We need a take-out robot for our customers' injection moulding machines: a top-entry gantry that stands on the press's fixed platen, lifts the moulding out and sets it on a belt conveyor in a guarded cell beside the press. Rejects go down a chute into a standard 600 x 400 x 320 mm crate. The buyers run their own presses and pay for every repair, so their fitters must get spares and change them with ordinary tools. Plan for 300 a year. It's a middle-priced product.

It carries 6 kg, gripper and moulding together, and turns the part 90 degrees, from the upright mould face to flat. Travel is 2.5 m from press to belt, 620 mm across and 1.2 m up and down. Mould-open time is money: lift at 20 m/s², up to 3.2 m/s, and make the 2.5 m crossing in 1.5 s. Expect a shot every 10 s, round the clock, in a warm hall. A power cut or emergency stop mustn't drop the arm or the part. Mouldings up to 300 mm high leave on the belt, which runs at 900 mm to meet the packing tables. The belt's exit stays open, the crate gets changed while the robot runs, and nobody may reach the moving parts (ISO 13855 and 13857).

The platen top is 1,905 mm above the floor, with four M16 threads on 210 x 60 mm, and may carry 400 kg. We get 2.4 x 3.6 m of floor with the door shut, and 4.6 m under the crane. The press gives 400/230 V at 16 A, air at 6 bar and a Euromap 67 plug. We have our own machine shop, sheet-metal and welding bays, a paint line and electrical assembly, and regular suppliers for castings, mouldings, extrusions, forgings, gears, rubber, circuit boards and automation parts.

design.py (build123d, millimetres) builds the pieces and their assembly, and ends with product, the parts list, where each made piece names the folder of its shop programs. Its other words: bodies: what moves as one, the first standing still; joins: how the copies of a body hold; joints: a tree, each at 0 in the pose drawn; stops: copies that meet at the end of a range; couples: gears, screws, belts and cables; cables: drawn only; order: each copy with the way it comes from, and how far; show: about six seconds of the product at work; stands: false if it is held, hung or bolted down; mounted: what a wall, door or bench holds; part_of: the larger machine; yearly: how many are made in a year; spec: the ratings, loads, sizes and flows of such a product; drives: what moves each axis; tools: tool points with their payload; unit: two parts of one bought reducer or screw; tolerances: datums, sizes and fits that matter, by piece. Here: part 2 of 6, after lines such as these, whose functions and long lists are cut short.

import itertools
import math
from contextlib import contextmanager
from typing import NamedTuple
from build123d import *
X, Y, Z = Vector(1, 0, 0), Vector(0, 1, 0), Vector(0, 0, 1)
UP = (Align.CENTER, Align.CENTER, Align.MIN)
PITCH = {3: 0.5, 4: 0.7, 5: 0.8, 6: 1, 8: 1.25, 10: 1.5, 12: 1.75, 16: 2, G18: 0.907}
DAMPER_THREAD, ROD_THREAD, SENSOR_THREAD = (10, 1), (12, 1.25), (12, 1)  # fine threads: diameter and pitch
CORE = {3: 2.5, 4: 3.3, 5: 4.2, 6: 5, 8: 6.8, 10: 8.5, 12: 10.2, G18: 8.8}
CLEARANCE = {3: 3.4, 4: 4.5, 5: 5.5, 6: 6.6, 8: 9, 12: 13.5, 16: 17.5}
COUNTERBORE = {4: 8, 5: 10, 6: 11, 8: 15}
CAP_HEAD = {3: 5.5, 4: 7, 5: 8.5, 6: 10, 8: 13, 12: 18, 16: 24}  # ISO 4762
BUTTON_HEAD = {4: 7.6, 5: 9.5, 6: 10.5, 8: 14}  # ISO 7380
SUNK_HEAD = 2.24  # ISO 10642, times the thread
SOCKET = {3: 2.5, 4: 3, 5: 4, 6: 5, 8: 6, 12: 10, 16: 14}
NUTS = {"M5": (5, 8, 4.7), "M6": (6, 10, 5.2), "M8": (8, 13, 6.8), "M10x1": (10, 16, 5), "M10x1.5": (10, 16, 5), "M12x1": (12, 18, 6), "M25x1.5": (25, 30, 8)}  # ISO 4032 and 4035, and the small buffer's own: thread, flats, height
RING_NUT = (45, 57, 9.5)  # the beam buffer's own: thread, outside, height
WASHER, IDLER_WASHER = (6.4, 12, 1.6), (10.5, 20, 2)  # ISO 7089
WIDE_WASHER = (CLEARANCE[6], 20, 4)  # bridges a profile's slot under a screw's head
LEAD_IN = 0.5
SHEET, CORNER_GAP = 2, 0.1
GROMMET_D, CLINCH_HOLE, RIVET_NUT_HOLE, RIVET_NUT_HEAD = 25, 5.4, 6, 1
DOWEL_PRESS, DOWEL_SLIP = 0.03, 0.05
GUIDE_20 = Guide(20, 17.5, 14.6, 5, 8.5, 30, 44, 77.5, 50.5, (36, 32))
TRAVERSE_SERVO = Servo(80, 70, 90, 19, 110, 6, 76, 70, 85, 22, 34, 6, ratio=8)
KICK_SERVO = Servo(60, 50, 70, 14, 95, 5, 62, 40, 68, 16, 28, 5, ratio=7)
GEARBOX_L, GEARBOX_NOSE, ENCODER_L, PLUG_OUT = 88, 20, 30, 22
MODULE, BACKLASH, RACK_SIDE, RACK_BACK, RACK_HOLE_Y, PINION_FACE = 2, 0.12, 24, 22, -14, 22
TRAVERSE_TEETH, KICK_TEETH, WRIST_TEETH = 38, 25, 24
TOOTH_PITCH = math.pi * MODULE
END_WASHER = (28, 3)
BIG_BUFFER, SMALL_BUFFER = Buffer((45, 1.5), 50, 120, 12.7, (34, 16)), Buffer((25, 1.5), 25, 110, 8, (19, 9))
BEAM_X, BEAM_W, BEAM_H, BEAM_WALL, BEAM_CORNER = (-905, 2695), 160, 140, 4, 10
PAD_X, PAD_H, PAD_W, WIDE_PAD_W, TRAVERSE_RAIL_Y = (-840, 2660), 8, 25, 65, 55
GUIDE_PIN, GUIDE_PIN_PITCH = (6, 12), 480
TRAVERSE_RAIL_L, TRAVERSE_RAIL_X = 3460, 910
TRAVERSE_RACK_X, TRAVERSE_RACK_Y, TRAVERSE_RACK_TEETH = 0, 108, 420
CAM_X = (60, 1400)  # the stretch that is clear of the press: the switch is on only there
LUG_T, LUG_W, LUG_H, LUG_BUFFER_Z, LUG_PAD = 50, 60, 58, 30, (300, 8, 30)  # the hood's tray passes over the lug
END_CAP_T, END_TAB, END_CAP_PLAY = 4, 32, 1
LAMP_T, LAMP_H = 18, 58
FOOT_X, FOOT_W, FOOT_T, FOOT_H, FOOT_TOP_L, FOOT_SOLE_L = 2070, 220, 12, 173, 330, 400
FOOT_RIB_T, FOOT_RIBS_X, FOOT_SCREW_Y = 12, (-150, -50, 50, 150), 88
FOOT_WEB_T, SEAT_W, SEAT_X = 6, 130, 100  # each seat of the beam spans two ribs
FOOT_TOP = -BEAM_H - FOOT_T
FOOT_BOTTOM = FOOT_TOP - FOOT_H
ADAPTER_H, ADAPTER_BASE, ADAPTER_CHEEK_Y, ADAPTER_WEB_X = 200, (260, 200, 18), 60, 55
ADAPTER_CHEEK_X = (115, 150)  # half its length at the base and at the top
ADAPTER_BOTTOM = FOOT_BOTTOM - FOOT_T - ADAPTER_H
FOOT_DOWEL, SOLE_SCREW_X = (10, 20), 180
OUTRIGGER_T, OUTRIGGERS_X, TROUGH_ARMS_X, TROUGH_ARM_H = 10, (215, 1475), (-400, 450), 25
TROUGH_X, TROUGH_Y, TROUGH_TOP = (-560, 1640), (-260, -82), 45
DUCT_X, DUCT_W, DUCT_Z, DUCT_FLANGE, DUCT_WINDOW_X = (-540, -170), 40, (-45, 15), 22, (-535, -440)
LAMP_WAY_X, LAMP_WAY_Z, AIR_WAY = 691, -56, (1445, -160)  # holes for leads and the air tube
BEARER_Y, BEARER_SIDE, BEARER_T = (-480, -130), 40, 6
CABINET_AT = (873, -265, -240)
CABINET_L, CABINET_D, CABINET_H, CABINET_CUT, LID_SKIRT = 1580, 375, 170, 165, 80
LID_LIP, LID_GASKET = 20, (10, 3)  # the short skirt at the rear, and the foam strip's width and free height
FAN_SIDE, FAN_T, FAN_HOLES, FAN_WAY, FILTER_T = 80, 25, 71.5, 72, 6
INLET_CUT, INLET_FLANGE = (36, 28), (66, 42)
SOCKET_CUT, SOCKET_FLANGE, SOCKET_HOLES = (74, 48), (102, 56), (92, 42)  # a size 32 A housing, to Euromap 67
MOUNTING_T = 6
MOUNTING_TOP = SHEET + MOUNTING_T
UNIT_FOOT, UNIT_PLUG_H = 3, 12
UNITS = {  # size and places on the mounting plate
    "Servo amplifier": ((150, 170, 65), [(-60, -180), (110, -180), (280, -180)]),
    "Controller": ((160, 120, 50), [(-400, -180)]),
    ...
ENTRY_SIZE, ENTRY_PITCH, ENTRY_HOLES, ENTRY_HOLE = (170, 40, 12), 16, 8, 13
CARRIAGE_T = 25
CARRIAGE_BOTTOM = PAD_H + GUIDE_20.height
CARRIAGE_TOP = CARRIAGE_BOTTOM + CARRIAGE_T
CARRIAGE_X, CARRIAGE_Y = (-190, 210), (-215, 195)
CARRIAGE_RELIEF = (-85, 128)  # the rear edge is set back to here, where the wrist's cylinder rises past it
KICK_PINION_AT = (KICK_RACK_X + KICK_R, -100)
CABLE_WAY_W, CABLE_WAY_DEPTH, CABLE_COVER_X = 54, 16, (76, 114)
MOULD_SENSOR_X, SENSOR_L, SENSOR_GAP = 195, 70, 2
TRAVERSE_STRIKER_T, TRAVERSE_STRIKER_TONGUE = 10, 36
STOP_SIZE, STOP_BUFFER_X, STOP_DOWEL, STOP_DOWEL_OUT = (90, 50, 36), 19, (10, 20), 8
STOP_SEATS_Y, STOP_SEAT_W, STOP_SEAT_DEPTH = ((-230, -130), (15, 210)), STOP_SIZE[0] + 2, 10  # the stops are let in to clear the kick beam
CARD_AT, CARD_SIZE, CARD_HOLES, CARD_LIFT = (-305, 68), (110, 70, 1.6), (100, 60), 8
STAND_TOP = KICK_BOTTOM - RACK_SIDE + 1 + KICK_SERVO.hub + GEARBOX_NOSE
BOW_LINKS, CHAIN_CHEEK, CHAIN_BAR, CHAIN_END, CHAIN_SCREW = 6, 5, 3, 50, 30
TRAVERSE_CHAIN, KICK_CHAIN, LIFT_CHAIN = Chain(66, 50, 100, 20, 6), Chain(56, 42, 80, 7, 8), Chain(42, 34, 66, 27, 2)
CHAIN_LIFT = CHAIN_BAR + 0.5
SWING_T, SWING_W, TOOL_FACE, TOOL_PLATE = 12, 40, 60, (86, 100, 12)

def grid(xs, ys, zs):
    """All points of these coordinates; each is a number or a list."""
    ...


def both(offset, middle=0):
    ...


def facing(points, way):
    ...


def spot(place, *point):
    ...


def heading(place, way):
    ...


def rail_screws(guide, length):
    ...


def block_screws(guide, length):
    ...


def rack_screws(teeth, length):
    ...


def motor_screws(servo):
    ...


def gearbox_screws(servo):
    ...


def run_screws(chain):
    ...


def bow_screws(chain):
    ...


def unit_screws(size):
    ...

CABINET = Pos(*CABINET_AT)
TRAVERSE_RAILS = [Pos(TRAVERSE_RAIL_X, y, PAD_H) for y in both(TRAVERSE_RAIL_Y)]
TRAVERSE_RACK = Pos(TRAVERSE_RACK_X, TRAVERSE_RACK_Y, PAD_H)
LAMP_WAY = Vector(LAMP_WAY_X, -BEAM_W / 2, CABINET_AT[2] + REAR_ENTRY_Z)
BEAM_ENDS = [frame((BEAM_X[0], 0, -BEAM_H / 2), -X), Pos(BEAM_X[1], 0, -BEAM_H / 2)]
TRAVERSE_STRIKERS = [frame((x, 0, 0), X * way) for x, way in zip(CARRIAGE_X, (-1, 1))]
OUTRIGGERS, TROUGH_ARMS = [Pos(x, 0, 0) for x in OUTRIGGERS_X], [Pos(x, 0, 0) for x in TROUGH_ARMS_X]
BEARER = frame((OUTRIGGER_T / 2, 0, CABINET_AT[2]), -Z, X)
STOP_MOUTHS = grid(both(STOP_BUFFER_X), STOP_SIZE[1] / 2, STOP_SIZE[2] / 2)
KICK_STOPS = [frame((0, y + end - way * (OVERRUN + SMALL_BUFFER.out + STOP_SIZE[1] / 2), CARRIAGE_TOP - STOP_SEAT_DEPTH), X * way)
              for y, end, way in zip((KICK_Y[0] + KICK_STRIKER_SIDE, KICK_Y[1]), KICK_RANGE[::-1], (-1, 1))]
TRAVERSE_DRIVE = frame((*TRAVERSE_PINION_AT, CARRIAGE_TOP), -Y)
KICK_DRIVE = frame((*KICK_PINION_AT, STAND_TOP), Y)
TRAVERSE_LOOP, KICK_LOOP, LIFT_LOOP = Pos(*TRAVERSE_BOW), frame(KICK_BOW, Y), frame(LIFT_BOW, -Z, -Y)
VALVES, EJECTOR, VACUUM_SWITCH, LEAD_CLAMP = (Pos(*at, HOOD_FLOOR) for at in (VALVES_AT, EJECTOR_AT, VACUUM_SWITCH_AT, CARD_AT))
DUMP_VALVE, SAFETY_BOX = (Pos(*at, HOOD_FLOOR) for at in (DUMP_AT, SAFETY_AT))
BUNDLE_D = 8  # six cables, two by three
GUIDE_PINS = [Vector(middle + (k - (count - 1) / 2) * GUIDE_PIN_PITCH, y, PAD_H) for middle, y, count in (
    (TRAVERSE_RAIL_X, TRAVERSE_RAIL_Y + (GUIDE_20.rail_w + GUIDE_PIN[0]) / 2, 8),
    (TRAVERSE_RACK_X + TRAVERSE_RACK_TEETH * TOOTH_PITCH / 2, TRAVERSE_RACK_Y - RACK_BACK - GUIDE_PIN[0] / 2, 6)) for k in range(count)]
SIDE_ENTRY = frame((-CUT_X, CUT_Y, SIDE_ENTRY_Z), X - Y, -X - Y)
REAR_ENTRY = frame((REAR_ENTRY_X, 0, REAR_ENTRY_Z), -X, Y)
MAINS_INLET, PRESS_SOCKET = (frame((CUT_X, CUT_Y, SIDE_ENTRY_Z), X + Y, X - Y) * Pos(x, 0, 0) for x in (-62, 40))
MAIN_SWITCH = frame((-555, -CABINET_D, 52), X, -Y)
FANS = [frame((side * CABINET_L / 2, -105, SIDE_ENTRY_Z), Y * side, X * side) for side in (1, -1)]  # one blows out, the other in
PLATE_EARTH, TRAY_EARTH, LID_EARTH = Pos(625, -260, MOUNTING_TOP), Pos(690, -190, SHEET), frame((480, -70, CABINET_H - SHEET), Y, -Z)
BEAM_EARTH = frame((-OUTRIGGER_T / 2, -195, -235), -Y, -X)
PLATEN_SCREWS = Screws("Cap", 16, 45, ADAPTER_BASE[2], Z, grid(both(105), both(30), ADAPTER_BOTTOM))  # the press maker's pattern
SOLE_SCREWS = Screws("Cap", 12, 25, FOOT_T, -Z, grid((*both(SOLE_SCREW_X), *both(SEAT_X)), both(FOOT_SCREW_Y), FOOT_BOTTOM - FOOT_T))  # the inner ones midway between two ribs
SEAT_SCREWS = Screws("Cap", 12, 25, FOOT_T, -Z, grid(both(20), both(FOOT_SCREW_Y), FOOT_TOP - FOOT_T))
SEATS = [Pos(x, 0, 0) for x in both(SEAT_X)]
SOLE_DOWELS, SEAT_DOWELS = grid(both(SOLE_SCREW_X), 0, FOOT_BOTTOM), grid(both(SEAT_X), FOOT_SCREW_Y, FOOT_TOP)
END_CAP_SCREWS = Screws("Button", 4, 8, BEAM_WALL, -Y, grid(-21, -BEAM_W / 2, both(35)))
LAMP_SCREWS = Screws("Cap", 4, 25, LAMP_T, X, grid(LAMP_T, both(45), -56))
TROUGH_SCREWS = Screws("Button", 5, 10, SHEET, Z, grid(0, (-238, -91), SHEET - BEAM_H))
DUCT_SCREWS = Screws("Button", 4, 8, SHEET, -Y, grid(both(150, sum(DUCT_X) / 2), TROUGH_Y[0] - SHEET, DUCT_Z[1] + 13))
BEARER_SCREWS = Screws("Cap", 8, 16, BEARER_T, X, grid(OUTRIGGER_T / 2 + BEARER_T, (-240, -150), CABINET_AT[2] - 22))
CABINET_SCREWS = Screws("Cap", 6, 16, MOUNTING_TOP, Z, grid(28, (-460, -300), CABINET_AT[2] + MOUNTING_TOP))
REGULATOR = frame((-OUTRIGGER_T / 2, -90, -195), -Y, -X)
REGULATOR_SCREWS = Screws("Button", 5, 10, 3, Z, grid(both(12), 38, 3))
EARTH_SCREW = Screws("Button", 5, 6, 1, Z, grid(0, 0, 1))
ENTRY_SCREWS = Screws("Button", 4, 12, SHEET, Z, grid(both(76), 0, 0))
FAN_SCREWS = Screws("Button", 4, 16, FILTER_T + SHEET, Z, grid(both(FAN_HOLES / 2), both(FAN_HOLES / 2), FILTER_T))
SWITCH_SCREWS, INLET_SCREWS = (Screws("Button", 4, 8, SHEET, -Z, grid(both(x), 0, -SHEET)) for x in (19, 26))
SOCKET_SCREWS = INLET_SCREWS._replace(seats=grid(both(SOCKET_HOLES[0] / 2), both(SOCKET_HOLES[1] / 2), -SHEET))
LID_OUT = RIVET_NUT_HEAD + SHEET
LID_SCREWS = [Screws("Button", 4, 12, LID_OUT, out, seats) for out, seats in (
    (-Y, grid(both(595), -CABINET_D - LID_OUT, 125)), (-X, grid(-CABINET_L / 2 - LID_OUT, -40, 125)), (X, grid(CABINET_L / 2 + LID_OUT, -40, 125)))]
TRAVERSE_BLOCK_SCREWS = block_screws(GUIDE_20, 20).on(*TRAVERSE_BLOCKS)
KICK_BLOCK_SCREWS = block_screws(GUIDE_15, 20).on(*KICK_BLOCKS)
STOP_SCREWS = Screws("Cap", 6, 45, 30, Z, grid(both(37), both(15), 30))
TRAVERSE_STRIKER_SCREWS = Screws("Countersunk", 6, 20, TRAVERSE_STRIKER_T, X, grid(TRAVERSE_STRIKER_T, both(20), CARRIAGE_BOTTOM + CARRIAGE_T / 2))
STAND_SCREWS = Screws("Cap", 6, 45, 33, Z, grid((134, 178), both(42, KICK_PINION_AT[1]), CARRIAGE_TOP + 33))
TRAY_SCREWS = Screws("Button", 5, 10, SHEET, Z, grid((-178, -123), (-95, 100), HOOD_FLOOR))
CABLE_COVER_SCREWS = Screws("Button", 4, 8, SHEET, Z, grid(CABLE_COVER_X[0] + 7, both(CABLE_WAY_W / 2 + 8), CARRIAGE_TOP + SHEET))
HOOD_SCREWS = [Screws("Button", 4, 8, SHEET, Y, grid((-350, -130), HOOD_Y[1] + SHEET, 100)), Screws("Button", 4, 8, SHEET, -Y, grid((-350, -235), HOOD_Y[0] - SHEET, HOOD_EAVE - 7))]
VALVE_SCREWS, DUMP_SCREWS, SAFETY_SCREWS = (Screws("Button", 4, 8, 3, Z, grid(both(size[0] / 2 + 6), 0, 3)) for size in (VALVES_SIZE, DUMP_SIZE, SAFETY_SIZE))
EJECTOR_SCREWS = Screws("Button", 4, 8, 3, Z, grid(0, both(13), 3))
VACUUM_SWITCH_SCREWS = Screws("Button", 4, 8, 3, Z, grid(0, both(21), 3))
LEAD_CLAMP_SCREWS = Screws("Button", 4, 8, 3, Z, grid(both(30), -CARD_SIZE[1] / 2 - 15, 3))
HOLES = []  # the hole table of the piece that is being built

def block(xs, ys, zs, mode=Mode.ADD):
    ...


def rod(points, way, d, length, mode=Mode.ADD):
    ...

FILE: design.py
def hole(points, way, d, depth, **kind):
    rod(points, way, d, depth, Mode.SUBTRACT)
    HOLES.extend(dict(at=Vector(p), way=way, d=d, depth=depth, **kind) for p in points)


def funnel(points, way, d, depth):
    """A 90 degree countersink, d across."""
    with Locations(*facing(points, way)):
        Cone(d / 2, d / 2 - depth, depth, align=UP, mode=Mode.SUBTRACT)


def seat(points, way, d, depth, through=False):
    """A reamed or bored hole with a lead-in."""
    hole(points, way, d, depth, fit=True, through=through, sink=d + 2 * LEAD_IN)
    funnel(points, way, d + 2 * LEAD_IN, LEAD_IN)


def thread_sizes(size):
    """Diameter, pitch and core of a coarse thread (a diameter) or a fine one (diameter and pitch)."""
    return (*size, round(size[0] - size[1], 1)) if isinstance(size, tuple) else (size, PITCH[size], CORE[size])


def threaded(points, way, size, depth, through=False):
    d, pitch, core = thread_sizes(size)
    hole(points, way, d, depth, tap=True, through=through, pitch=pitch, core=core)
    if not through:
        rod(points, way, core, depth + 3 * pitch, Mode.SUBTRACT)


def clinch_holes(screws, d=CLINCH_HOLE):
    """Drilled holes in a sheet for the nuts of these screws."""
    hole(screws.mouths, -screws.out, d, SHEET, through=True, sized=True)


def tap(screws, through=0):
    """The threads for these screws: blind, or through a wall of that thickness."""
    threaded(screws.mouths, -screws.out, screws.d, through or math.ceil(screws.length - screws.grip + 2 * PITCH[screws.d]), bool(through))


def clear(screws, thickness=0):
    """Clearance holes for these screws, counterbored where the piece is thicker than their grip."""
    sunk = max(thickness - screws.grip, 0)
    tops = [p + screws.out * sunk for p in screws.seats]
    cone = SUNK_HEAD * screws.d if screws.head == "Countersunk" else 0
    hole(tops, -screws.out, CLEARANCE[screws.d], screws.grip + sunk, through=True, sink=cone)
    if sunk:
        hole(tops, -screws.out, COUNTERBORE[screws.d], sunk, flat=True)
    if cone:
        funnel(tops, -screws.out, cone, (cone - screws.d) / 2)


def across(axis, at):
    """The sketch plane square to an axis; its coordinates are the other two, in alphabetical order."""
    return {"x": Plane.YZ.offset(at), "y": Plane.XZ.offset(-at), "z": Plane.XY.offset(at)}[axis]


def shape(points):
    """A polygon; a third number rounds that corner."""
    area = sum(a[0] * b[1] - b[0] * a[1] for a, b in zip(points, [*points[1:], points[0]]))
    with BuildSketch() as sketch:
        Polygon(*[p[:2] for p in (points if area > 0 else points[::-1])], align=None)
        for radius in {p[2] for p in points if len(p) > 2 and p[2]}:
            corners = [p[:2] for p in points if p[2:] == (radius,)]
            fillet([v for v in sketch.vertices() if any(math.dist((v.X, v.Y), c) < 1e-4 for c in corners)], radius)
    return sketch.sketch


def oblong(us, vs, r=0):
    return [(us[0], vs[0], r), (us[1], vs[0], r), (us[1], vs[1], r), (us[0], vs[1], r)]


def prism(axis, span, points, mode=Mode.ADD):
    extrude(across(axis, min(span)) * shape(points), amount=abs(span[1] - span[0]), dir={"x": X, "y": Y, "z": Z}[axis], mode=mode)


def spun(points, mode=Mode.ADD):
    """A half section of (radius, z), revolved about z."""
    revolve(Plane.XZ * shape(points), Axis.Z, mode=mode)


def beside(points, distance, closed=False):
    """The line that runs at a distance to the left of these points."""
    ends = [*points[1:], points[0]] if closed else points[1:]
    normals = [Vector(a[1] - b[1], b[0] - a[0]).normalized() for a, b in zip(points, ends)]
    pairs = zip([normals[-1], *normals], normals) if closed else zip([normals[0], *normals], [*normals, normals[-1]])
    moved = [Vector(*p[:2]) + (m + n) * (distance / (1 + m.dot(n))) for p, (m, n) in zip(points, pairs)]
    return [(p.X, p.Y) for p in moved]


def bent(axis, span, points, t, radius=1):
    """Sheet bent along these points, with its metal on their left. radius: the inside one, in thicknesses."""
    inside, outside = radius * t, (radius + 1) * t
    lefts = [(b[0] - a[0]) * (c[1] - b[1]) > (b[1] - a[1]) * (c[0] - b[0]) for a, b, c in zip(points, points[1:], points[2:])]
    near = [(*p, r) for p, r in zip(points, [0, *(outside if left else inside for left in lefts), 0])]
    far = [(*p, r) for p, r in zip(beside(points, t), [0, *(inside if left else outside for left in lefts), 0])]
    prism(axis, span, near + far[::-1])


def flange(a, b, z, height, t):
    """A square bend and its wall, from the edge a to b of a level sheet that lies left of it. z: the sheet's outer face."""
    along = Vector(b) - Vector(a)
    way = math.copysign(1, height)
    section = [(0, 0), (2 * t, 0, 2 * t - 0.001), (2 * t, height), (t, height), (t, way * t, t - 0.001), (0, way * t)]
    extrude(Plane((*a, z), along.cross(Z), -along) * shape(section), amount=along.length, dir=along.normalized())


def pan(outline, z, heights, t):
    """A level sheet with a wall along each edge of its outline. The walls meet at the corners, which are welded shut; the welds are left off"""
    floor, way = beside(outline, 2 * t, closed=True), math.copysign(1, heights[0])
    prism("z", (z, z + way * t), floor)
    edges = [list(zip(ring, [*ring[1:], ring[0]])) for ring in (floor, beside(outline, t, closed=True))]
    for (a, b), (first, last), height in zip(*edges, heights):
        along = (Vector(b) - Vector(a)).normalized()
        flange(tuple(Vector(a) + along * t / 4)[:2], tuple(Vector(b) - along * t / 4)[:2], z, height, t)
        wall = [tuple(Vector(first) + along * CORNER_GAP)[:2], tuple(Vector(last) - along * CORNER_GAP)[:2]]
        prism("z", (z + way * 2.5 * t, z + height), wall + beside(wall, -t)[::-1])


def gear(teeth):
    """Involute teeth of 20 degrees, the first on +x."""
    pitch_r = MODULE * teeth / 2
    base_r, root_r, tip_r = pitch_r * math.cos(math.radians(20)), pitch_r - 1.25 * MODULE, pitch_r + MODULE

    def roll(r):
        pressure = math.acos(min(base_r / r, 1))
        return math.tan(pressure) - pressure

    def point(r, tooth, side):
        angle = 2 * math.pi * tooth / teeth + side * ((TOOTH_PITCH / 2 - BACKLASH) / 2 / pitch_r + roll(pitch_r) - roll(r))
        return r * math.cos(angle), r * math.sin(angle)

    start = max(base_r, root_r)
    radii = [start + (tip_r - start) * share for share in (0, 0.1, 0.3, 0.6, 1)]
    with BuildSketch() as sketch:
        with BuildLine():
            for k in range(teeth):
                for side in (-1, 1):
                    Spline(*[point(r, k, side) for r in radii])
                    if start > root_r:
                        Line(point(root_r, k, side), point(start, k, side))
                RadiusArc(point(tip_r, k, -1), point(tip_r, k, 1), -tip_r)
                RadiusArc(point(root_r, k, 1), point(root_r, k + 1, -1), -root_r)
        make_face()
    return sketch.sketch


def rack_gaps(first, last):
    """The tooth gaps of a rack as (along, above the pitch line); gap k lies k pitches along."""
    slope = math.tan(math.radians(20))
    top, bottom = TOOTH_PITCH / 4 + MODULE * slope, TOOTH_PITCH / 4 - 1.25 * MODULE * slope
    return [(k * TOOTH_PITCH + u, v) for k in range(first, last + 1) for u, v in ((-top, MODULE), (-bottom, -1.25 * MODULE), (bottom, -1.25 * MODULE), (top, MODULE))]


def keyway_top(servo):
    return servo.out_d / 2 + {5: 2.3, 6: 2.8}[servo.key]  # DIN 6885


# ================================================================ standard parts
def hex_socket(d, top, depth, flats=None):
    with BuildSketch(Plane.XY.offset(top)) as sketch:
        RegularPolygon((flats or SOCKET[d]) / 2, 6, major_radius=False)
    extrude(sketch.sketch, amount=-depth, mode=Mode.SUBTRACT)


def shank(d, length):
    return [(0, -length), (d / 2 - 0.5, -length), (d / 2, 0.5 - length)]


def make_cap_screw(d, length):
    r = CAP_HEAD[d] / 2
    with BuildPart() as screw:
        spun([*shank(d, length), (d / 2, 0), (r, 0), (r, 0.9 * d), (r - 0.08 * d, d), (0, d)])
        hex_socket(d, d, 0.55 * d)
    return screw.part


def make_button_screw(d, length):
    r, h = BUTTON_HEAD[d] / 2, 0.55 * d
    with BuildPart() as screw:
        spun([*shank(d, length), (d / 2, 0), (r, 0), (r, 0.15 * h), (0.8 * r, 0.6 * h), (0.45 * r, h), (0, h)])
        hex_socket(d, h, 0.6 * h, 0.625 * d)
    return screw.part


def make_countersunk_screw(d, length):
    r = SUNK_HEAD * d / 2
    with BuildPart() as screw:
        spun([*shank(d, length), (d / 2, d / 2 - r), (r, 0), (0, 0)])
        hex_socket(d, 0, 0.4 * d, 0.625 * d)
    return screw.part


def make_dowel(d, length):
    with BuildPart() as dowel:
        Cylinder(d / 2, length, align=UP)
        chamfer(dowel.edges().filter_by(GeomType.CIRCLE), d / 10)
    return dowel.part


def make_nut(size):
    d, flats, height = NUTS[size]
    with BuildPart() as nut:
        with BuildSketch():
            RegularPolygon(flats / 2, 6, major_radius=False)
            Circle(d / 2, mode=Mode.SUBTRACT)
        extrude(amount=height)
    return nut.part


def make_slot_nut():
    with BuildPart() as nut:
        prism("x", both(11), [(-6.75, 0), (-6.75, -4), (-4.35, -6.4), (4.35, -6.4), (6.75, -4), (6.75, 0), (3.9, 0), (3.9, 1.2), (-3.9, 1.2), (-3.9, 0)])
        Cylinder(3, 20, mode=Mode.SUBTRACT)
    return nut.part


def make_clinch_nut():
    with BuildPart() as nut:
        spun([(2, -0.9), (2.7, -0.9), (2.7, 0), (3.95, 0), (3.95, 2), (2, 2)])
    return nut.part


def make_clinch_stud():
    with BuildPart() as pin:
        spun([(0, 0), (2.5, 0), (2.5, 9.4), (1.9, 10), (0, 10)])
    return pin.part


def make_rivet_nut():
    """At its set length; the collar that folds up behind the sheet is left off"""
    r = RIVET_NUT_HOLE / 2
    with BuildPart() as nut:
        spun([(2, -8), (r, -8), (r, 0), (4.5, 0), (4.5, RIVET_NUT_HEAD), (2.35, RIVET_NUT_HEAD), (2.35, -3.5), (2, -3.5)])
    return nut.part


def make_spring_pin():
    with BuildPart() as pin:
        spun([(1.5, 0), (2.1, 0), (2.5, 1), (2.5, SWING_W - 1), (2.1, SWING_W), (1.5, SWING_W)])
        block((0, 3), both(0.2), (0, SWING_W), Mode.SUBTRACT)
    return pin.part


def ring(bore, outside, length):
    with BuildPart() as part:
        Cylinder(outside / 2, length, align=UP)
        Cylinder(bore / 2, length, align=UP, mode=Mode.SUBTRACT)
    return part.part


def make_washer():
    return ring(*WASHER)


def make_idler_washer():
    return ring(*IDLER_WASHER)


def make_wide_washer():
    return ring(*WIDE_WASHER)


def make_standoff():
    return ring(3, 4.2, CARD_LIFT)


def make_inner_ring(bearing):
    return ring(bearing[0], bearing[1], bearing[3])


def make_outer_ring(bearing):
    return ring(bearing[1] + 0.1, bearing[2], bearing[3])


def make_buffer(size):
    (d, pitch), (button_d, button_h), (first, last), rear = size.thread, size.button, size.thread_ends, size.front - size.length
    core, neck = d / 2 - pitch, size.out - button_h
    with BuildPart() as buffer:
        spun([(0, rear), (core, rear), (core, last), (d / 2, last), (d / 2, first), (core, first), (core, size.front), (size.rod / 2, size.front),
              (size.rod / 2, neck), (button_d / 2, neck), (button_d / 2, size.out, 2.5), (0, size.out)])
        for side in (-1, 1):
            block((side * 0.37 * d, side * d), both(d), (rear, rear + 0.3 * d), Mode.SUBTRACT)  # spanner flats
    return buffer.part


def make_ring_nut():
    bore, outside, height = RING_NUT
    with BuildPart() as nut:
        spun(oblong((bore / 2, outside / 2), (0, height)))
        with PolarLocations(outside / 2, 4):
            Box(5, 6, height, align=UP, mode=Mode.SUBTRACT)  # for a hook spanner
    return nut.part


def make_grommet(wall):
    """Its tapered lip lets it be pushed in from one side."""
    r = GROMMET_D / 2
    with BuildPart() as grommet:
        spun([(r - 3, -wall - 3), (r - 1, -wall - 3), (r + 1.2, -wall), (r, -wall), (r, 0), (r + 3, 0), (r + 3, 2, 1), (r - 3, 2, 1)])
    return grommet.part


def make_proximity_switch():
    with BuildPart() as switch:
        Cylinder(6, SENSOR_L, align=UP)
        chamfer(switch.edges().filter_by(GeomType.CIRCLE), 1)
    return switch.part


def rail_section(guide, play):
    w, n, h = guide.rail_w / 2 + play, guide.waist / 2 + play, guide.rail_h
    half = [(w, -play), (w, 0.45 * h), (n, 0.58 * h), (n, 0.68 * h), (w, 0.8 * h), (w, 0.95 * h + play), (w - 0.05 * h, h + play)]
    return half + [(-y, z) for y, z in half[::-1]]


def make_rail(guide, length):
    screws = rail_screws(guide, length)
    with BuildPart() as rail:
        prism("x", both(length / 2), rail_section(guide, 0))
        clear(screws, guide.rail_h)
    return rail.part


def make_runner_block(guide):
    with BuildPart() as runner:
        block(both(guide.steel_l / 2), both(guide.block_w / 2), (4.5, guide.height))
        block(both(guide.block_l / 2), both(guide.block_w / 2 - 0.7), (4.5, guide.height - 1.3))  # end caps with wipers
        prism("x", both(guide.block_l / 2), rail_section(guide, 0.05), Mode.SUBTRACT)
        rod(block_screws(guide, 20).mouths, -Z, guide.screw, guide.screw + 1.5, Mode.SUBTRACT)
    return runner.part


def make_rack(teeth):
    length = teeth * TOOTH_PITCH
    with BuildPart() as rack:
        prism("z", (0, RACK_SIDE), [(0, -RACK_BACK), (0, -1.25 * MODULE), *rack_gaps(0, teeth)[2:-2], (length, -1.25 * MODULE), (length, -RACK_BACK)])
        clear(rack_screws(teeth, 25), RACK_SIDE)
    return rack.part


# ================================================================ servo drives (origin: the gearbox's flange; the output points to -z)
def ring_gear_d(servo):
    return servo.gear_flange - 22


def sun_d(servo):
    return ring_gear_d(servo) / (servo.ratio - 1)


def make_gearbox_case(servo):
    with BuildPart() as case:
        prism("z", (0, 14), oblong(both(servo.gear_flange / 2), both(servo.gear_flange / 2), 6))
        rod([(0, 0, 0)], Z, servo.gear_flange - 4, GEARBOX_L)
        prism("z", (GEARBOX_L - 26, GEARBOX_L), oblong(both(servo.flange / 2), both(servo.flange / 2), 4))
        rod([(0, 0, 0)], -Z, servo.pilot - 0.04, GEARBOX_NOSE - 1)
        rod([(0, 0, 0)], -Z, servo.out_d + 10, GEARBOX_NOSE, Mode.SUBTRACT)
        rod([(0, 0, 2)], Z, ring_gear_d(servo), 46, Mode.SUBTRACT)
        rod([(0, 0, 48)], Z, sun_d(servo) + 1, 2, Mode.SUBTRACT)
        rod([(0, 0, 50)], Z, servo.shaft + 16, GEARBOX_L, Mode.SUBTRACT)
        rod([(0, 0, GEARBOX_L)], -Z, servo.spigot + 0.04, 3.5, Mode.SUBTRACT)
        rod(gearbox_screws(servo).mouths, Z, servo.screw, 14, Mode.SUBTRACT)
        rod(motor_screws(servo).mouths, -Z, servo.screw, 14, Mode.SUBTRACT)
    return case.part


def make_gearbox_output(servo):
    """The planet carrier with its three planets, its shaft and its key."""
    end = -GEARBOX_NOSE - servo.hub + 1
    with BuildPart() as output:
        spun([(3, end), (servo.out_d / 2 - 1, end), (servo.out_d / 2 - 0.01, end + 1), (servo.out_d / 2 - 0.01, -GEARBOX_NOSE), (servo.out_d / 2 + 4.95, -GEARBOX_NOSE),
              (servo.out_d / 2 + 4.95, 2.1), (ring_gear_d(servo) / 2 - 1, 2.1), (ring_gear_d(servo) / 2 - 1, 24), (0, 24), (0, end + 19), (3, end + 19)])
        with Locations((0, 0, 24)), PolarLocations((ring_gear_d(servo) + sun_d(servo)) / 4, 3):
            Cylinder((ring_gear_d(servo) - sun_d(servo)) / 4 - 0.2, 23.9, align=UP)
        block((servo.out_d / 2 - 2, keyway_top(servo) - 0.3), both(servo.key / 2 - 0.01), (end + 2, -GEARBOX_NOSE - 3))
    return output.part


def make_gearbox_sun(servo):
    """The sun wheel and its hub, which takes the motor's shaft and key."""
    with BuildPart() as sun:
        spun([(0, 24.1), (sun_d(servo) / 2, 24.1), (sun_d(servo) / 2, 50.1), (servo.shaft / 2 + 7.95, 50.1), (servo.shaft / 2 + 7.95, 84.9), (servo.shaft / 2, 84.9), (servo.shaft / 2, 58), (0, 58)])
        block((0, servo.shaft / 2 + 2.5), both(servo.key / 2), (58, 85), Mode.SUBTRACT)
    return sun.part


def motor_barrel(servo, z0, z1):
    """The motor's square section, with its corners cut away over the flange screws."""
    side, notch = servo.flange / 2, servo.circle / 8 ** 0.5 - CAP_HEAD[servo.screw] / 2 - 0.5
    prism("z", (z0, z1), oblong(both(side), both(notch), 2))
    prism("z", (z0, z1), oblong(both(notch), both(side), 2))


def motor_plugs(servo):
    """The mouths of the power plug and the encoder plug."""
    top = GEARBOX_L + servo.length
    return grid(servo.flange / 2 + PLUG_OUT, 0, (top - 22, top + servo.brake + ENCODER_L / 2))


def make_motor_case(servo):
    top = GEARBOX_L + servo.length
    with BuildPart() as case:
        prism("z", (GEARBOX_L, GEARBOX_L + 10), oblong(both(servo.flange / 2), both(servo.flange / 2), 4))
        motor_barrel(servo, GEARBOX_L + 10, top)
        rod([(0, 0, GEARBOX_L)], -Z, servo.spigot, 3)
        rod(motor_plugs(servo)[:1], -X, 24, PLUG_OUT)
        rod([(0, 0, GEARBOX_L + 14)], Z, servo.flange - 12, servo.length - 26, Mode.SUBTRACT)
        rod([(0, 0, top)], -Z, servo.shaft + 0.1, servo.length + 3, Mode.SUBTRACT)
        clear(motor_screws(servo))
    return case.part


def make_motor_stator(servo):
    with BuildPart() as stator:
        spun(oblong((servo.flange / 4 + 0.5, servo.flange / 2 - 6), (GEARBOX_L + 14, GEARBOX_L + servo.length - 12)))
    return stator.part


def make_motor_rotor(servo):
    with BuildPart() as rotor:
        rod([(0, 0, GEARBOX_L - 30)], Z, servo.shaft, servo.length + servo.brake + 40)
        block((0, servo.shaft / 2 + 2.2), both(servo.key / 2 - 0.01), (GEARBOX_L - 28, GEARBOX_L - 6))
        rod([(0, 0, GEARBOX_L + 14.1)], Z, servo.flange / 2, servo.length - 26.2)
        rod([(0, 0, GEARBOX_L + servo.length + servo.brake + 8)], Z, servo.flange / 2, 2)  # the encoder's disc
        if servo.brake:
            rod([(0, 0, GEARBOX_L + servo.length + 0.3)], Z, servo.flange - 20, 5)  # the brake's disc
    return rotor.part


def make_motor_brake(servo):
    top = GEARBOX_L + servo.length
    with BuildPart() as brake:
        motor_barrel(servo, top, top + servo.brake)
        rod([(0, 0, top)], Z, servo.flange - 18, 5.6, Mode.SUBTRACT)
        rod([(0, 0, top)], Z, servo.shaft + 2, servo.brake, Mode.SUBTRACT)
    return brake.part


def make_motor_encoder(servo):
    top = GEARBOX_L + servo.length + servo.brake
    with BuildPart() as encoder:
        motor_barrel(servo, top, top + ENCODER_L)
        rod(motor_plugs(servo)[1:], -X, 18, PLUG_OUT)
        rod([(0, 0, top)], Z, servo.flange - 16, ENCODER_L - 8, Mode.SUBTRACT)
    return encoder.part


def pinion_blank(teeth, servo):
    r, hub, bore = MODULE * (teeth / 2 + 1), servo.out_d / 2 + 9, servo.out_d / 2
    return [(bore + LEAD_IN, 0), (r, 0), (r, PINION_FACE), (hub, PINION_FACE), (hub, servo.hub - LEAD_IN), (hub - LEAD_IN, servo.hub),
            (bore + LEAD_IN, servo.hub), (bore, servo.hub - LEAD_IN), (bore, LEAD_IN)]

def pinion(teeth, servo):
    with BuildPart() as part:
        spun(pinion_blank(teeth, servo))
        extrude(gear(teeth), amount=servo.hub, mode=Mode.INTERSECT)
        block((0, keyway_top(servo)), both(servo.key / 2), (0, servo.hub), Mode.SUBTRACT)
    return part.part


def make_traverse_pinion():
    return pinion(TRAVERSE_TEETH, TRAVERSE_SERVO)


def make_kick_pinion():
    return pinion(KICK_TEETH, KICK_SERVO)


def make_end_washer():
    return ring(CLEARANCE[6], *END_WASHER)


# ================================================================ energy chains (origin: the centre of the bow; the runs point to +x)
def chain_links(chain, pins, height, width, bars):
    """Side plates and cross bars from pin to pin, and the end bracket with a comb for the cable ties. bars: the sides (-1, 1) that have cross bars."""
    line = [*pins, (pins[-1][0] + CHAIN_END, pins[-1][1])]
    links = [Pos(*a) * Rot(0, 0, math.degrees(math.atan2(b[1] - a[1], b[0] - a[0]))) for a, b in zip(pins, pins[1:])]
    with BuildSketch() as plate:
        Circle(height / 2)
        Rectangle(chain.pitch - height / 4, height, align=(Align.MIN, Align.CENTER))
        with Locations((chain.pitch, 0)):
            Circle(height / 2 + 1.5, mode=Mode.SUBTRACT)
        Circle(height / 7, mode=Mode.SUBTRACT)
    for side in (-1, 1):
        prism("y", (side * (width / 2 - CHAIN_CHEEK), side * (width / 2 - 2)), beside(line, height / 2 - 1) + beside(line, 1 - height / 2)[::-1])
        extrude(Sketch([across("y", side * width / 2) * link * plate.face() for link in links]), amount=2, dir=Y * -side)
    rungs = [shape(oblong(both(chain.pitch / 5, chain.pitch / 2), (side * (height / 2 - CHAIN_BAR), side * (height / 2 - 0.5)))).face() for side in bars]
    extrude(Sketch([across("y", 2.5 - width / 2) * link * rung for link in links for rung in rungs]), amount=width - 5, dir=Y)
    floor = pins[-1][1] - height / 2
    block((pins[-1][0] + 5, line[-1][0]), both(width / 2), (floor, floor + CHAIN_BAR))
    with Locations((line[-1][0] - 6, 0, floor)), GridLocations(1, 10, 1, chain.width // 10 - 1):
        Box(12, 3, CHAIN_BAR, align=UP, mode=Mode.SUBTRACT)


def make_chain_run(chain):
    with BuildPart() as run:
        chain_links(chain, [(k * chain.pitch, -chain.radius) for k in range(chain.fixed + 1)], chain.height + 2 * CHAIN_LIFT, chain.width + 2 * CHAIN_CHEEK + 1, [-1])
        clear(run_screws(chain))
    return run.part


def make_chain_bow(chain):
    turns = [math.pi * k / BOW_LINKS for k in range(BOW_LINKS)]
    pins = [(-chain.radius * math.sin(a), -chain.radius * math.cos(a)) for a in turns] + [(k * chain.pitch, chain.radius) for k in range(chain.moving + 1)]
    with BuildPart() as bow:
        chain_links(chain, pins, chain.height, chain.width, [-1, 1])
        clear(bow_screws(chain))
    return bow.part


# ================================================================ platen adapter and foot, MIG welded; their joint faces are milled afterward
def make_adapter_base():
    with BuildPart() as plate:
        prism("z", (ADAPTER_BOTTOM - ADAPTER_BASE[2], ADAPTER_BOTTOM), oblong(both(ADAPTER_BASE[0] / 2), both(ADAPTER_BASE[1] / 2), 10))
        clear(PLATEN_SCREWS)
    return plate.part


def make_adapter_cheek():
    low, high = ADAPTER_CHEEK_X
    edge = [(low, 0, 0), (low, ADAPTER_H / 2, 100), (high, ADAPTER_H, 0)]
    with BuildPart() as cheek:
        prism("y", both(FOOT_RIB_T / 2), edge + [(-x, z, r) for x, z, r in edge[::-1]])
    return cheek.part


def make_adapter_web():
    with BuildPart() as web:
        Box(FOOT_WEB_T, 2 * ADAPTER_CHEEK_Y - FOOT_RIB_T, ADAPTER_H, align=UP)
    return web.part


def make_adapter_top():
    with BuildPart() as plate:
        prism("z", (FOOT_BOTTOM - FOOT_T, FOOT_BOTTOM), oblong(both(FOOT_SOLE_L / 2), both(FOOT_W / 2), 10))
        clear(SOLE_SCREWS)
        seat(SOLE_DOWELS, -Z, FOOT_DOWEL[0] - DOWEL_PRESS, FOOT_T, through=True)
        rod([(p.X, p.Y, FOOT_BOTTOM) for p in PLATEN_SCREWS.seats], -Z, 30, FOOT_T, Mode.SUBTRACT)  # for the driver
    return plate.part


def make_foot_sole():
    with BuildPart() as plate:
        prism("z", (FOOT_BOTTOM, FOOT_BOTTOM + FOOT_T), oblong(both(FOOT_SOLE_L / 2), both(FOOT_W / 2), 10))
        tap(SOLE_SCREWS, FOOT_T)
        seat(SOLE_DOWELS, Z, FOOT_DOWEL[0] + DOWEL_SLIP, FOOT_T, through=True)
        rod([(p.X, p.Y, FOOT_BOTTOM) for p in SEAT_SCREWS.on(*SEATS).seats], Z, 20, FOOT_T, Mode.SUBTRACT)  # for the driver
    return plate.part


def make_foot_web():
    with BuildPart() as web:
        Box(FOOT_TOP_L - 10, FOOT_WEB_T, FOOT_H - 2 * FOOT_T, align=UP)
    return web.part


def make_foot_rib():
    height = FOOT_H - 2 * FOOT_T
    with BuildPart() as rib:
        prism("x", both(FOOT_RIB_T / 2), [(FOOT_WEB_T / 2, 0), (FOOT_W / 2 - 6, 0), (FOOT_W / 2 - 6, 15), (FOOT_W / 2 - 20, height), (FOOT_WEB_T / 2, height)])
    return rib.part


def make_foot_top():
    with BuildPart() as plate:
        prism("z", (FOOT_TOP - FOOT_T, FOOT_TOP), oblong(both(FOOT_TOP_L / 2), both(FOOT_W / 2), 10))
        clear(SEAT_SCREWS.on(*SEATS))
        seat(SEAT_DOWELS, -Z, FOOT_DOWEL[0] - DOWEL_PRESS, FOOT_T, through=True)
    return plate.part


# ================================================================ main beam: stitch welded, stress relieved and straightened to 0.3, then machined on its pads and seats
def make_main_beam():
    with BuildPart() as beam:
        with BuildSketch(Plane.YZ.offset(BEAM_X[0])), Locations((0, -BEAM_H / 2)):
            RectangleRounded(BEAM_W, BEAM_H, BEAM_CORNER)
            RectangleRounded(BEAM_W - 2 * BEAM_WALL, BEAM_H - 2 * BEAM_WALL, BEAM_CORNER - BEAM_WALL, mode=Mode.SUBTRACT)
        extrude(amount=BEAM_X[1] - BEAM_X[0])
        for end in BEAM_ENDS:
            clear(END_CAP_SCREWS.on(end))
        hole([LAMP_WAY], Y, GROMMET_D, BEAM_WALL, through=True)
    return beam.part


def make_beam_seat():
    """Welded to the beam all round, with the toes ground"""
    with BuildPart() as strip:
        prism("z", (FOOT_TOP, -BEAM_H), oblong(both(SEAT_W / 2), both(FOOT_W / 2), 10))
        tap(SEAT_SCREWS, FOOT_T)
        seat([(0, FOOT_SCREW_Y, FOOT_TOP)], Z, FOOT_DOWEL[0] + DOWEL_SLIP, FOOT_T, through=True)
    return strip.part


def make_rail_pad():
    with BuildPart() as pad:
        block(PAD_X, both(PAD_W / 2, -TRAVERSE_RAIL_Y), (0, PAD_H))
        tap(rail_screws(GUIDE_20, TRAVERSE_RAIL_L).on(TRAVERSE_RAILS[0]), PAD_H)
    return pad.part


def make_rack_pad():
    edge = TRAVERSE_RAIL_Y - PAD_W / 2
    with BuildPart() as pad:
        block(PAD_X, (edge, edge + WIDE_PAD_W), (0, PAD_H))
        seat(GUIDE_PINS, -Z, GUIDE_PIN[0] - DOWEL_PRESS, PAD_H, through=True)
        tap(rail_screws(GUIDE_20, TRAVERSE_RAIL_L).on(TRAVERSE_RAILS[1]), PAD_H)
        tap(rack_screws(TRAVERSE_RACK_TEETH, 25).on(TRAVERSE_RACK), PAD_H)
    return pad.part


def make_mould_cam():
    with BuildPart() as cam:
        block(CAM_X, both(PAD_W / 2), (0, PAD_H))
    return cam.part


def make_lug_pad():
    """Two, on edge, spread a knock on the buffer over the beam's thin top; the striker and the mould switch run between them"""
    with BuildPart() as pad:
        block((0, LUG_PAD[0]), both(LUG_PAD[1] / 2), (0, LUG_PAD[2]))
    return pad.part


def make_buffer_lug():
    """Holds a beam buffer; its face is the fixed stop"""
    with BuildPart() as lug:
        block(both(LUG_W / 2), (-LUG_BUFFER_Z, LUG_H - LUG_BUFFER_Z), (-LUG_T, 0))
        threaded([(0, 0, 0)], -Z, BIG_BUFFER.thread, LUG_T, through=True)
    return lug.part


def make_trough_arm():
    with BuildPart() as arm:
        block(both(OUTRIGGER_T / 2), (TROUGH_Y[0] + SHEET, 60), (-BEAM_H - TROUGH_ARM_H, -BEAM_H))
        tap(TROUGH_SCREWS)
        tap(run_screws(TRAVERSE_CHAIN)._replace(grip=CHAIN_BAR + SHEET).on(TRAVERSE_LOOP).within(TROUGH_ARMS[1]))
    return arm.part


def make_outrigger():
    front, bottom = TROUGH_Y[0] + SHEET, CABINET_AT[2] - BEARER_SIDE
    with BuildPart() as plate:
        prism("x", both(OUTRIGGER_T / 2), [(front, -BEAM_H), (front, bottom, 5), (-110, bottom, 20), (60, -BEAM_H - TROUGH_ARM_H, 5), (60, -BEAM_H)])
        tap(TROUGH_SCREWS)
        tap(BEARER_SCREWS, OUTRIGGER_T)
        tap(REGULATOR_SCREWS.on(REGULATOR), OUTRIGGER_T)
        tap(EARTH_SCREW.on(BEAM_EARTH), OUTRIGGER_T)
    return plate.part


def make_end_cap():
    half, height = BEAM_W / 2 - BEAM_WALL, BEAM_H / 2 - BEAM_WALL - END_CAP_PLAY
    with BuildPart() as cap:
        bent("z", both(height - 7), [(-END_TAB, -half), (0, -half), (0, 0)], END_CAP_T)
        prism("x", (-END_CAP_T, 0), oblong((2 * END_CAP_T + 1 - half, half - END_CAP_PLAY), both(height), BEAM_CORNER - BEAM_WALL))
        tap(END_CAP_SCREWS, END_CAP_T)
        tap(LAMP_SCREWS, END_CAP_T)
        hole([(0, 0, LAMP_WAY_Z)], -X, 8, END_CAP_T, through=True)
    return cap.part


def make_status_lamp():
    bottom = -BEAM_H / 2
    with BuildPart() as lamp:
        prism("x", (0, LAMP_T), oblong(both(BEAM_W / 2 + 2), (bottom - 2, bottom + LAMP_H), BEAM_CORNER))
        prism("x", (0, LAMP_T), oblong(both(BEAM_W / 2 - 24), (bottom + 26, LAMP_H), 10), Mode.SUBTRACT)
        rod([(0, 0, LAMP_WAY_Z)], -X, 7, END_CAP_T + 2)  # the sleeve of its lead
        clear(LAMP_SCREWS)
    return lamp.part


def make_chain_trough():
    window = spot(CABINET * REAR_ENTRY, 0, 0, 0)
    with BuildPart() as trough:
        bent("x", TROUGH_X, [(TROUGH_Y[0], TROUGH_TOP), (TROUGH_Y[0], -BEAM_H), (TROUGH_Y[1], -BEAM_H)], SHEET)
        prism("y", (TROUGH_Y[0], TROUGH_Y[0] + SHEET), oblong(both(70, window.X), both(12, window.Z), 8), Mode.SUBTRACT)
        clear(TROUGH_SCREWS.on(*OUTRIGGERS, *TROUGH_ARMS))
        prism("y", (TROUGH_Y[0], TROUGH_Y[0] + SHEET), oblong(DUCT_WINDOW_X, (DUCT_Z[0] + 3, DUCT_Z[1] - 3), 10), Mode.SUBTRACT)
        clinch_holes(DUCT_SCREWS)
        hole([(*AIR_WAY, -BEAM_H)], Z, GROMMET_D, SHEET, through=True)
        hole(run_screws(TRAVERSE_CHAIN).on(TRAVERSE_LOOP).mouths, -Z, CLEARANCE[4], SHEET, through=True)
    return trough.part


def make_cable_duct():
    wall, (bottom, top) = TROUGH_Y[0], DUCT_Z
    with BuildPart() as duct:
        bent("x", DUCT_X, [(wall - SHEET, top + DUCT_FLANGE), (wall - SHEET, top), (wall - DUCT_W, top), (wall - DUCT_W, bottom), (wall, bottom)], SHEET)
        clear(DUCT_SCREWS)
    return duct.part


def make_cable_tie():
    """Drawn tight round the six cables that leave the duct."""
    x, y = (cables * BUNDLE_D / 2 - 0.3 for cables in (2, 3))
    with BuildPart() as tie:
        prism("z", both(2.4), oblong(both(x + 1.3), both(y + 1.3), BUNDLE_D / 2 + 1.3))
        block(both(4), (y, y + 6), both(4))
        prism("z", both(4), oblong(both(x), both(y), BUNDLE_D / 2), Mode.SUBTRACT)
    return tie.part


def make_filter_regulator():
    """Its bracket lies on z = 0 and its bowl hangs toward -y"""
    with BuildPart() as unit:
        block(both(20), (0, 46), (0, 3))
        prism("y", both(20), oblong(both(22), (3, 47), 5))
        rod([(0, 20, 28)], Y, 30, 10)
        rod([(0, -20, 25)], -Y, 36, 70)
        rod([(0, -90, 25)], -Y, 10, 12)
        rod([(0, 0, 47)], Z, 40, 18)  # gauge with pressure switch
        prism("x", (-52, -22), oblong(both(16), (9, 41), 3))  # shut-off valve, with a knob that takes a padlock
        block(both(4, -39), both(14), (41, 56))
        rod([(-64, 0, 25)], X, 15, 98)  # G1/4 push-in fittings
        clear(REGULATOR_SCREWS)
    return unit.part


# ================================================================ control cabinet
def cabinet_outline(grown=0):
    half = CABINET_L / 2
    return beside([(-half, 0), (-half, CABINET_CUT - CABINET_D), (CABINET_CUT - half, -CABINET_D), (half - CABINET_CUT, -CABINET_D), (half, CABINET_CUT - CABINET_D), (half, 0)], -grown, closed=True)


def make_cabinet_bearer():
    with BuildPart() as angle:
        block((0, BEARER_SIDE), BEARER_Y, (0, BEARER_T))
        block((0, BEARER_T), BEARER_Y, (0, BEARER_SIDE))
        clear(BEARER_SCREWS.within(BEARER))
        tap(CABINET_SCREWS.within(BEARER), BEARER_T)
    return angle.part


def make_cabinet_tray():
    with BuildPart() as tray:
        pan(cabinet_outline(), 0, [CABINET_H - 2 * SHEET] * 6, SHEET)
        for place, width, height, screws in ((SIDE_ENTRY, 134, 20, ENTRY_SCREWS), (REAR_ENTRY, 134, 20, ENTRY_SCREWS), (MAINS_INLET, *INLET_CUT, INLET_SCREWS),
                                             (PRESS_SOCKET, *SOCKET_CUT, SOCKET_SCREWS), (MAIN_SWITCH, 26, 26, SWITCH_SCREWS)):
            with BuildSketch(Plane(place)):
                RectangleRounded(width, height, 3)
            extrude(amount=-SHEET, mode=Mode.SUBTRACT)
            clear(screws.on(place))
        for place in FANS:
            rod([place.position], heading(place, -Z), FAN_WAY, SHEET, Mode.SUBTRACT)
            clear(FAN_SCREWS.on(place))
        clear(CABINET_SCREWS.on(*OUTRIGGERS).within(CABINET))
        for screws in LID_SCREWS:
            clinch_holes(screws, RIVET_NUT_HOLE)
        clinch_holes(EARTH_SCREW.on(TRAY_EARTH), EARTH_SCREW.d)
    return tray.part


def make_cabinet_lid():
    with BuildPart() as lid:
        pan(cabinet_outline(LID_OUT), CABINET_H, [-LID_SKIRT] * 5 + [-LID_LIP], SHEET)
        clinch_holes(EARTH_SCREW.on(LID_EARTH), EARTH_SCREW.d)
        for screws in LID_SCREWS:
            clear(screws)
    return lid.part


def make_lid_gasket():
    """Stuck under the lid; the tray's rim squeezes it by a third"""
    span = CABINET_H - SHEET - LID_GASKET[1], CABINET_H - SHEET
    with BuildPart() as gasket:
        prism("z", span, cabinet_outline())
        prism("z", span, cabinet_outline(-LID_GASKET[0]), Mode.SUBTRACT)
    return gasket.part


def make_mounting_plate():
    with BuildPart() as plate:
        prism("z", (SHEET, MOUNTING_TOP), oblong(both(645), (-285, -15), 6))
        clear(CABINET_SCREWS.on(*OUTRIGGERS).within(CABINET))
        tap(EARTH_SCREW.on(PLATE_EARTH), MOUNTING_T)
        for size, places in UNITS.values():
            tap(unit_screws(size).on(*[Pos(*at, MOUNTING_TOP) for at in places]), MOUNTING_T)
    return plate.part


def make_earth_terminal(d):
    with BuildPart() as terminal:
        Cylinder(d, EARTH_SCREW.grip, align=UP)
        block(both(2.5), (0, 10), (0, EARTH_SCREW.grip))
        rod([(0, 9, 2.6)], Y, 5, 9)
        Cylinder(d / 2 + 0.15, 5, mode=Mode.SUBTRACT)
    return terminal.part


def make_unit(name):
    """A unit of the cabinet: a case with vents, two feet, and a row of plug terminals along each end of its top"""
    size = width, length, height = UNITS[name][0]
    with BuildPart() as unit:
        prism("z", (0, height), oblong(both(width / 2), both(length / 2), 2))
        block(both(min(width / 2, 15)), both(length / 2 + 14), (0, UNIT_FOOT))
        for y in both(length / 2 - 7):
            block(both(width / 2 - 4), both(5, y), (height, height + UNIT_PLUG_H))
        if length > 110:
            with Locations((0, 0, height)), GridLocations(10, 1, int(width / 10) - 2, 1):
                Box(4, length - 60, 6, mode=Mode.SUBTRACT)
        clear(unit_screws(size))
    return unit.part


def entry_holes(z):
    return grid([(k - (ENTRY_HOLES - 1) / 2) * ENTRY_PITCH for k in range(ENTRY_HOLES)], 0, z)


def make_cable_entry():
    with BuildPart() as entry:
        prism("z", (-SHEET - ENTRY_SIZE[2], -SHEET), oblong(both(ENTRY_SIZE[0] / 2), both(ENTRY_SIZE[1] / 2), 6))
        rod(entry_holes(-SHEET), -Z, ENTRY_HOLE, ENTRY_SIZE[2], Mode.SUBTRACT)
        rod(ENTRY_SCREWS.mouths, -Z, 4, ENTRY_SIZE[2], Mode.SUBTRACT)
    return entry.part


def make_connector(screws, cut_out, flange_size):
    """A heavy-duty connector's bulkhead housing with its insert."""
    x, y = (side / 2 for side in cut_out)
    with BuildPart() as connector:
        prism("z", (0, 8), oblong(both(flange_size[0] / 2), both(flange_size[1] / 2), 4))
        prism("z", (8, 30), oblong(both(x + 3), both(y + 3), 4))
        prism("z", (20, 30), oblong(both(x), both(y), 2), Mode.SUBTRACT)
        prism("z", (-16, 0), oblong(both(x - 1), both(y - 1), 3))
        rod(screws.mouths, Z, 4, 8, Mode.SUBTRACT)
    return connector.part


def make_main_switch():
    with BuildPart() as switch:
        prism("z", (0, 8), oblong(both(25), both(25), 4))
        rod([(0, 0, 8)], Z, 30, 10)
        block(both(5), both(19), (18, 30))
        rod([(0, 0, 0)], -Z, 25, 40)
        rod(SWITCH_SCREWS.mouths, Z, 4, 7.5, Mode.SUBTRACT)
    return switch.part


def make_fan():
    with BuildPart() as fan:
        prism("z", (-SHEET - FAN_T, -SHEET), oblong(both(FAN_SIDE / 2), both(FAN_SIDE / 2), 4))
        rod([(0, 0, -SHEET)], -Z, FAN_SIDE - 4, FAN_T, Mode.SUBTRACT)
        rod([(0, 0, -6)], -Z, 32, 21)
        with Locations((0, 0, -16)), PolarLocations(26.5, 7):
            Box(24, 16, 1.2, rotation=(50, 0, 0))
        rod(FAN_SCREWS.mouths, -Z, 4, FAN_T, Mode.SUBTRACT)
    return fan.part


def make_filter_grille():
    """Its filter mat is left off"""
    with BuildPart() as grille:
        prism("z", (0, FILTER_T), oblong(both(FAN_SIDE / 2), both(FAN_SIDE / 2), 4))
        with BuildSketch():
            with GridLocations(1, 6, 1, 12):
                Rectangle(FAN_WAY, 4.5)
            Circle(FAN_WAY / 2, mode=Mode.INTERSECT)
        extrude(amount=FILTER_T, mode=Mode.SUBTRACT)
        clear(FAN_SCREWS)
    return grille.part


# ================================================================ main carriage
STOP_SEATS = [oblong(both(STOP_SEAT_W / 2), span, 10) for span in STOP_SEATS_Y]


def make_carriage_plate():
    (x0, x1), (y0, y1) = CARRIAGE_X, CARRIAGE_Y
    top = (CARRIAGE_TOP - CABLE_WAY_DEPTH, CARRIAGE_TOP)
    with BuildPart() as plate:
        prism("z", (CARRIAGE_BOTTOM, CARRIAGE_TOP), [(x0, -120, 20), (-95, y0, 20), (95, y0, 20), (x1, -155, 20), (x1, y1, 12), (100, y1, 20), (*CARRIAGE_RELIEF, 20), (x0, 125, 20)])
        prism("z", top, oblong((-102, 182), both(CABLE_WAY_W / 2), 10), Mode.SUBTRACT)  # cable way under the kick beam
        prism("z", top, oblong(both(38), (-145, -42), 10), Mode.SUBTRACT)
        prism("z", top, oblong(both(38), (42, 90), 10), Mode.SUBTRACT)
        for outline in STOP_SEATS:
            prism("z", (CARRIAGE_TOP - STOP_SEAT_DEPTH, CARRIAGE_TOP), outline, Mode.SUBTRACT)
        tap(STOP_SCREWS.on(*KICK_STOPS), CARRIAGE_T - STOP_SEAT_DEPTH)
        seat([stop.position for stop in KICK_STOPS], -Z, STOP_DOWEL[0] + DOWEL_SLIP, CARRIAGE_T - STOP_SEAT_DEPTH, through=True)
        seat([TRAVERSE_DRIVE.position], -Z, TRAVERSE_SERVO.pilot, CARRIAGE_T, through=True)
        rod([(*KICK_PINION_AT, CARRIAGE_TOP)], -Z, 34, CARRIAGE_T, Mode.SUBTRACT)
        for screws in (TRAVERSE_BLOCK_SCREWS, KICK_BLOCK_SCREWS, gearbox_screws(TRAVERSE_SERVO).on(TRAVERSE_DRIVE)):
            clear(screws, CARRIAGE_T)
        for screws in (STAND_SCREWS, TRAY_SCREWS, CABLE_COVER_SCREWS, *[TRAVERSE_STRIKER_SCREWS.on(place) for place in TRAVERSE_STRIKERS]):
            tap(screws)
        threaded([(MOULD_SENSOR_X, 0, CARRIAGE_TOP)], -Z, SENSOR_THREAD, CARRIAGE_T, through=True)
    return plate.part


def make_cable_cover():
    """Keeps the cables down where the kick rack passes over them"""
    with BuildPart() as cover:
        prism("z", (CARRIAGE_TOP, CARRIAGE_TOP + SHEET), oblong(CABLE_COVER_X, both(CABLE_WAY_W / 2 + 15), 3))
        clear(CABLE_COVER_SCREWS)
    return cover.part


def make_traverse_striker():
    """Its tongue reaches down from the carriage's edge to the beam buffer"""
    tongue = TRAVERSE_STRIKER_TONGUE / 2
    half = [(tongue, LUG_BUFFER_Z - tongue, 12), (tongue, CARRIAGE_BOTTOM, 4), (LUG_W / 2, CARRIAGE_BOTTOM, 4), (LUG_W / 2, CARRIAGE_TOP - 1, 4)]
    with BuildPart() as striker:
        prism("x", (0, TRAVERSE_STRIKER_T), half + [(-y, z, r) for y, z, r in half[::-1]])
        clear(TRAVERSE_STRIKER_SCREWS)
    return striker.part


def dowel_socket(at):
    """For the pressed dowel that takes the buffers' force off the screws."""
    seat([at], Z, STOP_DOWEL[0] - DOWEL_PRESS, STOP_DOWEL[1] - STOP_DOWEL_OUT + 1)


def make_kick_stop():
    """Holds two small buffers, on the carriage and on the lift cheek"""
    with BuildPart() as stop:
        prism("z", (0, STOP_SIZE[2]), oblong(both(STOP_SIZE[0] / 2), both(STOP_SIZE[1] / 2), 2))
        threaded(STOP_MOUTHS, -Y, SMALL_BUFFER.thread, STOP_SIZE[1], through=True)
        clear(STOP_SCREWS, STOP_SIZE[2])
        dowel_socket(Vector())
    return stop.part


STAND_ROOF = 11.5
STAND_HOLLOWS = [oblong((KICK_PINION_AT[0] + a, KICK_PINION_AT[0] + b), both(half, KICK_PINION_AT[1]), 11) for a, b, half in ((-50, -18, 66), (-50, 34, 33))]


def make_motor_stand():
    """A bridge over the kick pinion, open toward the rack"""
    x, y = KICK_PINION_AT
    with BuildPart() as stand:
        prism("z", (CARRIAGE_TOP, STAND_TOP), oblong((x - 36, x + 48), both(51, y), 5))
        for hollow in STAND_HOLLOWS:
            prism("z", (CARRIAGE_TOP, STAND_TOP - STAND_ROOF), hollow, Mode.SUBTRACT)
        seat([KICK_DRIVE.position], -Z, KICK_SERVO.pilot, STAND_ROOF, through=True)
        clear(gearbox_screws(KICK_SERVO).on(KICK_DRIVE), STAND_ROOF)
        clear(STAND_SCREWS, STAND_TOP - CARRIAGE_TOP)
    return stand.part


TRAY_UNITS = (("Valve block", VALVES, VALVE_SCREWS), ("Ejector", EJECTOR, EJECTOR_SCREWS), ("Vacuum switch", VACUUM_SWITCH, VACUUM_SWITCH_SCREWS), ("Lead clamp", LEAD_CLAMP, LEAD_CLAMP_SCREWS),
              ("Dump valve", DUMP_VALVE, DUMP_SCREWS), ("Safety box", SAFETY_BOX, SAFETY_SCREWS))
TRAY_NUTS = (*HOOD_SCREWS, bow_screws(TRAVERSE_CHAIN).on(TRAVERSE_LOOP), run_screws(KICK_CHAIN).on(KICK_LOOP), *[screws.on(place) for _, place, screws in TRAY_UNITS])
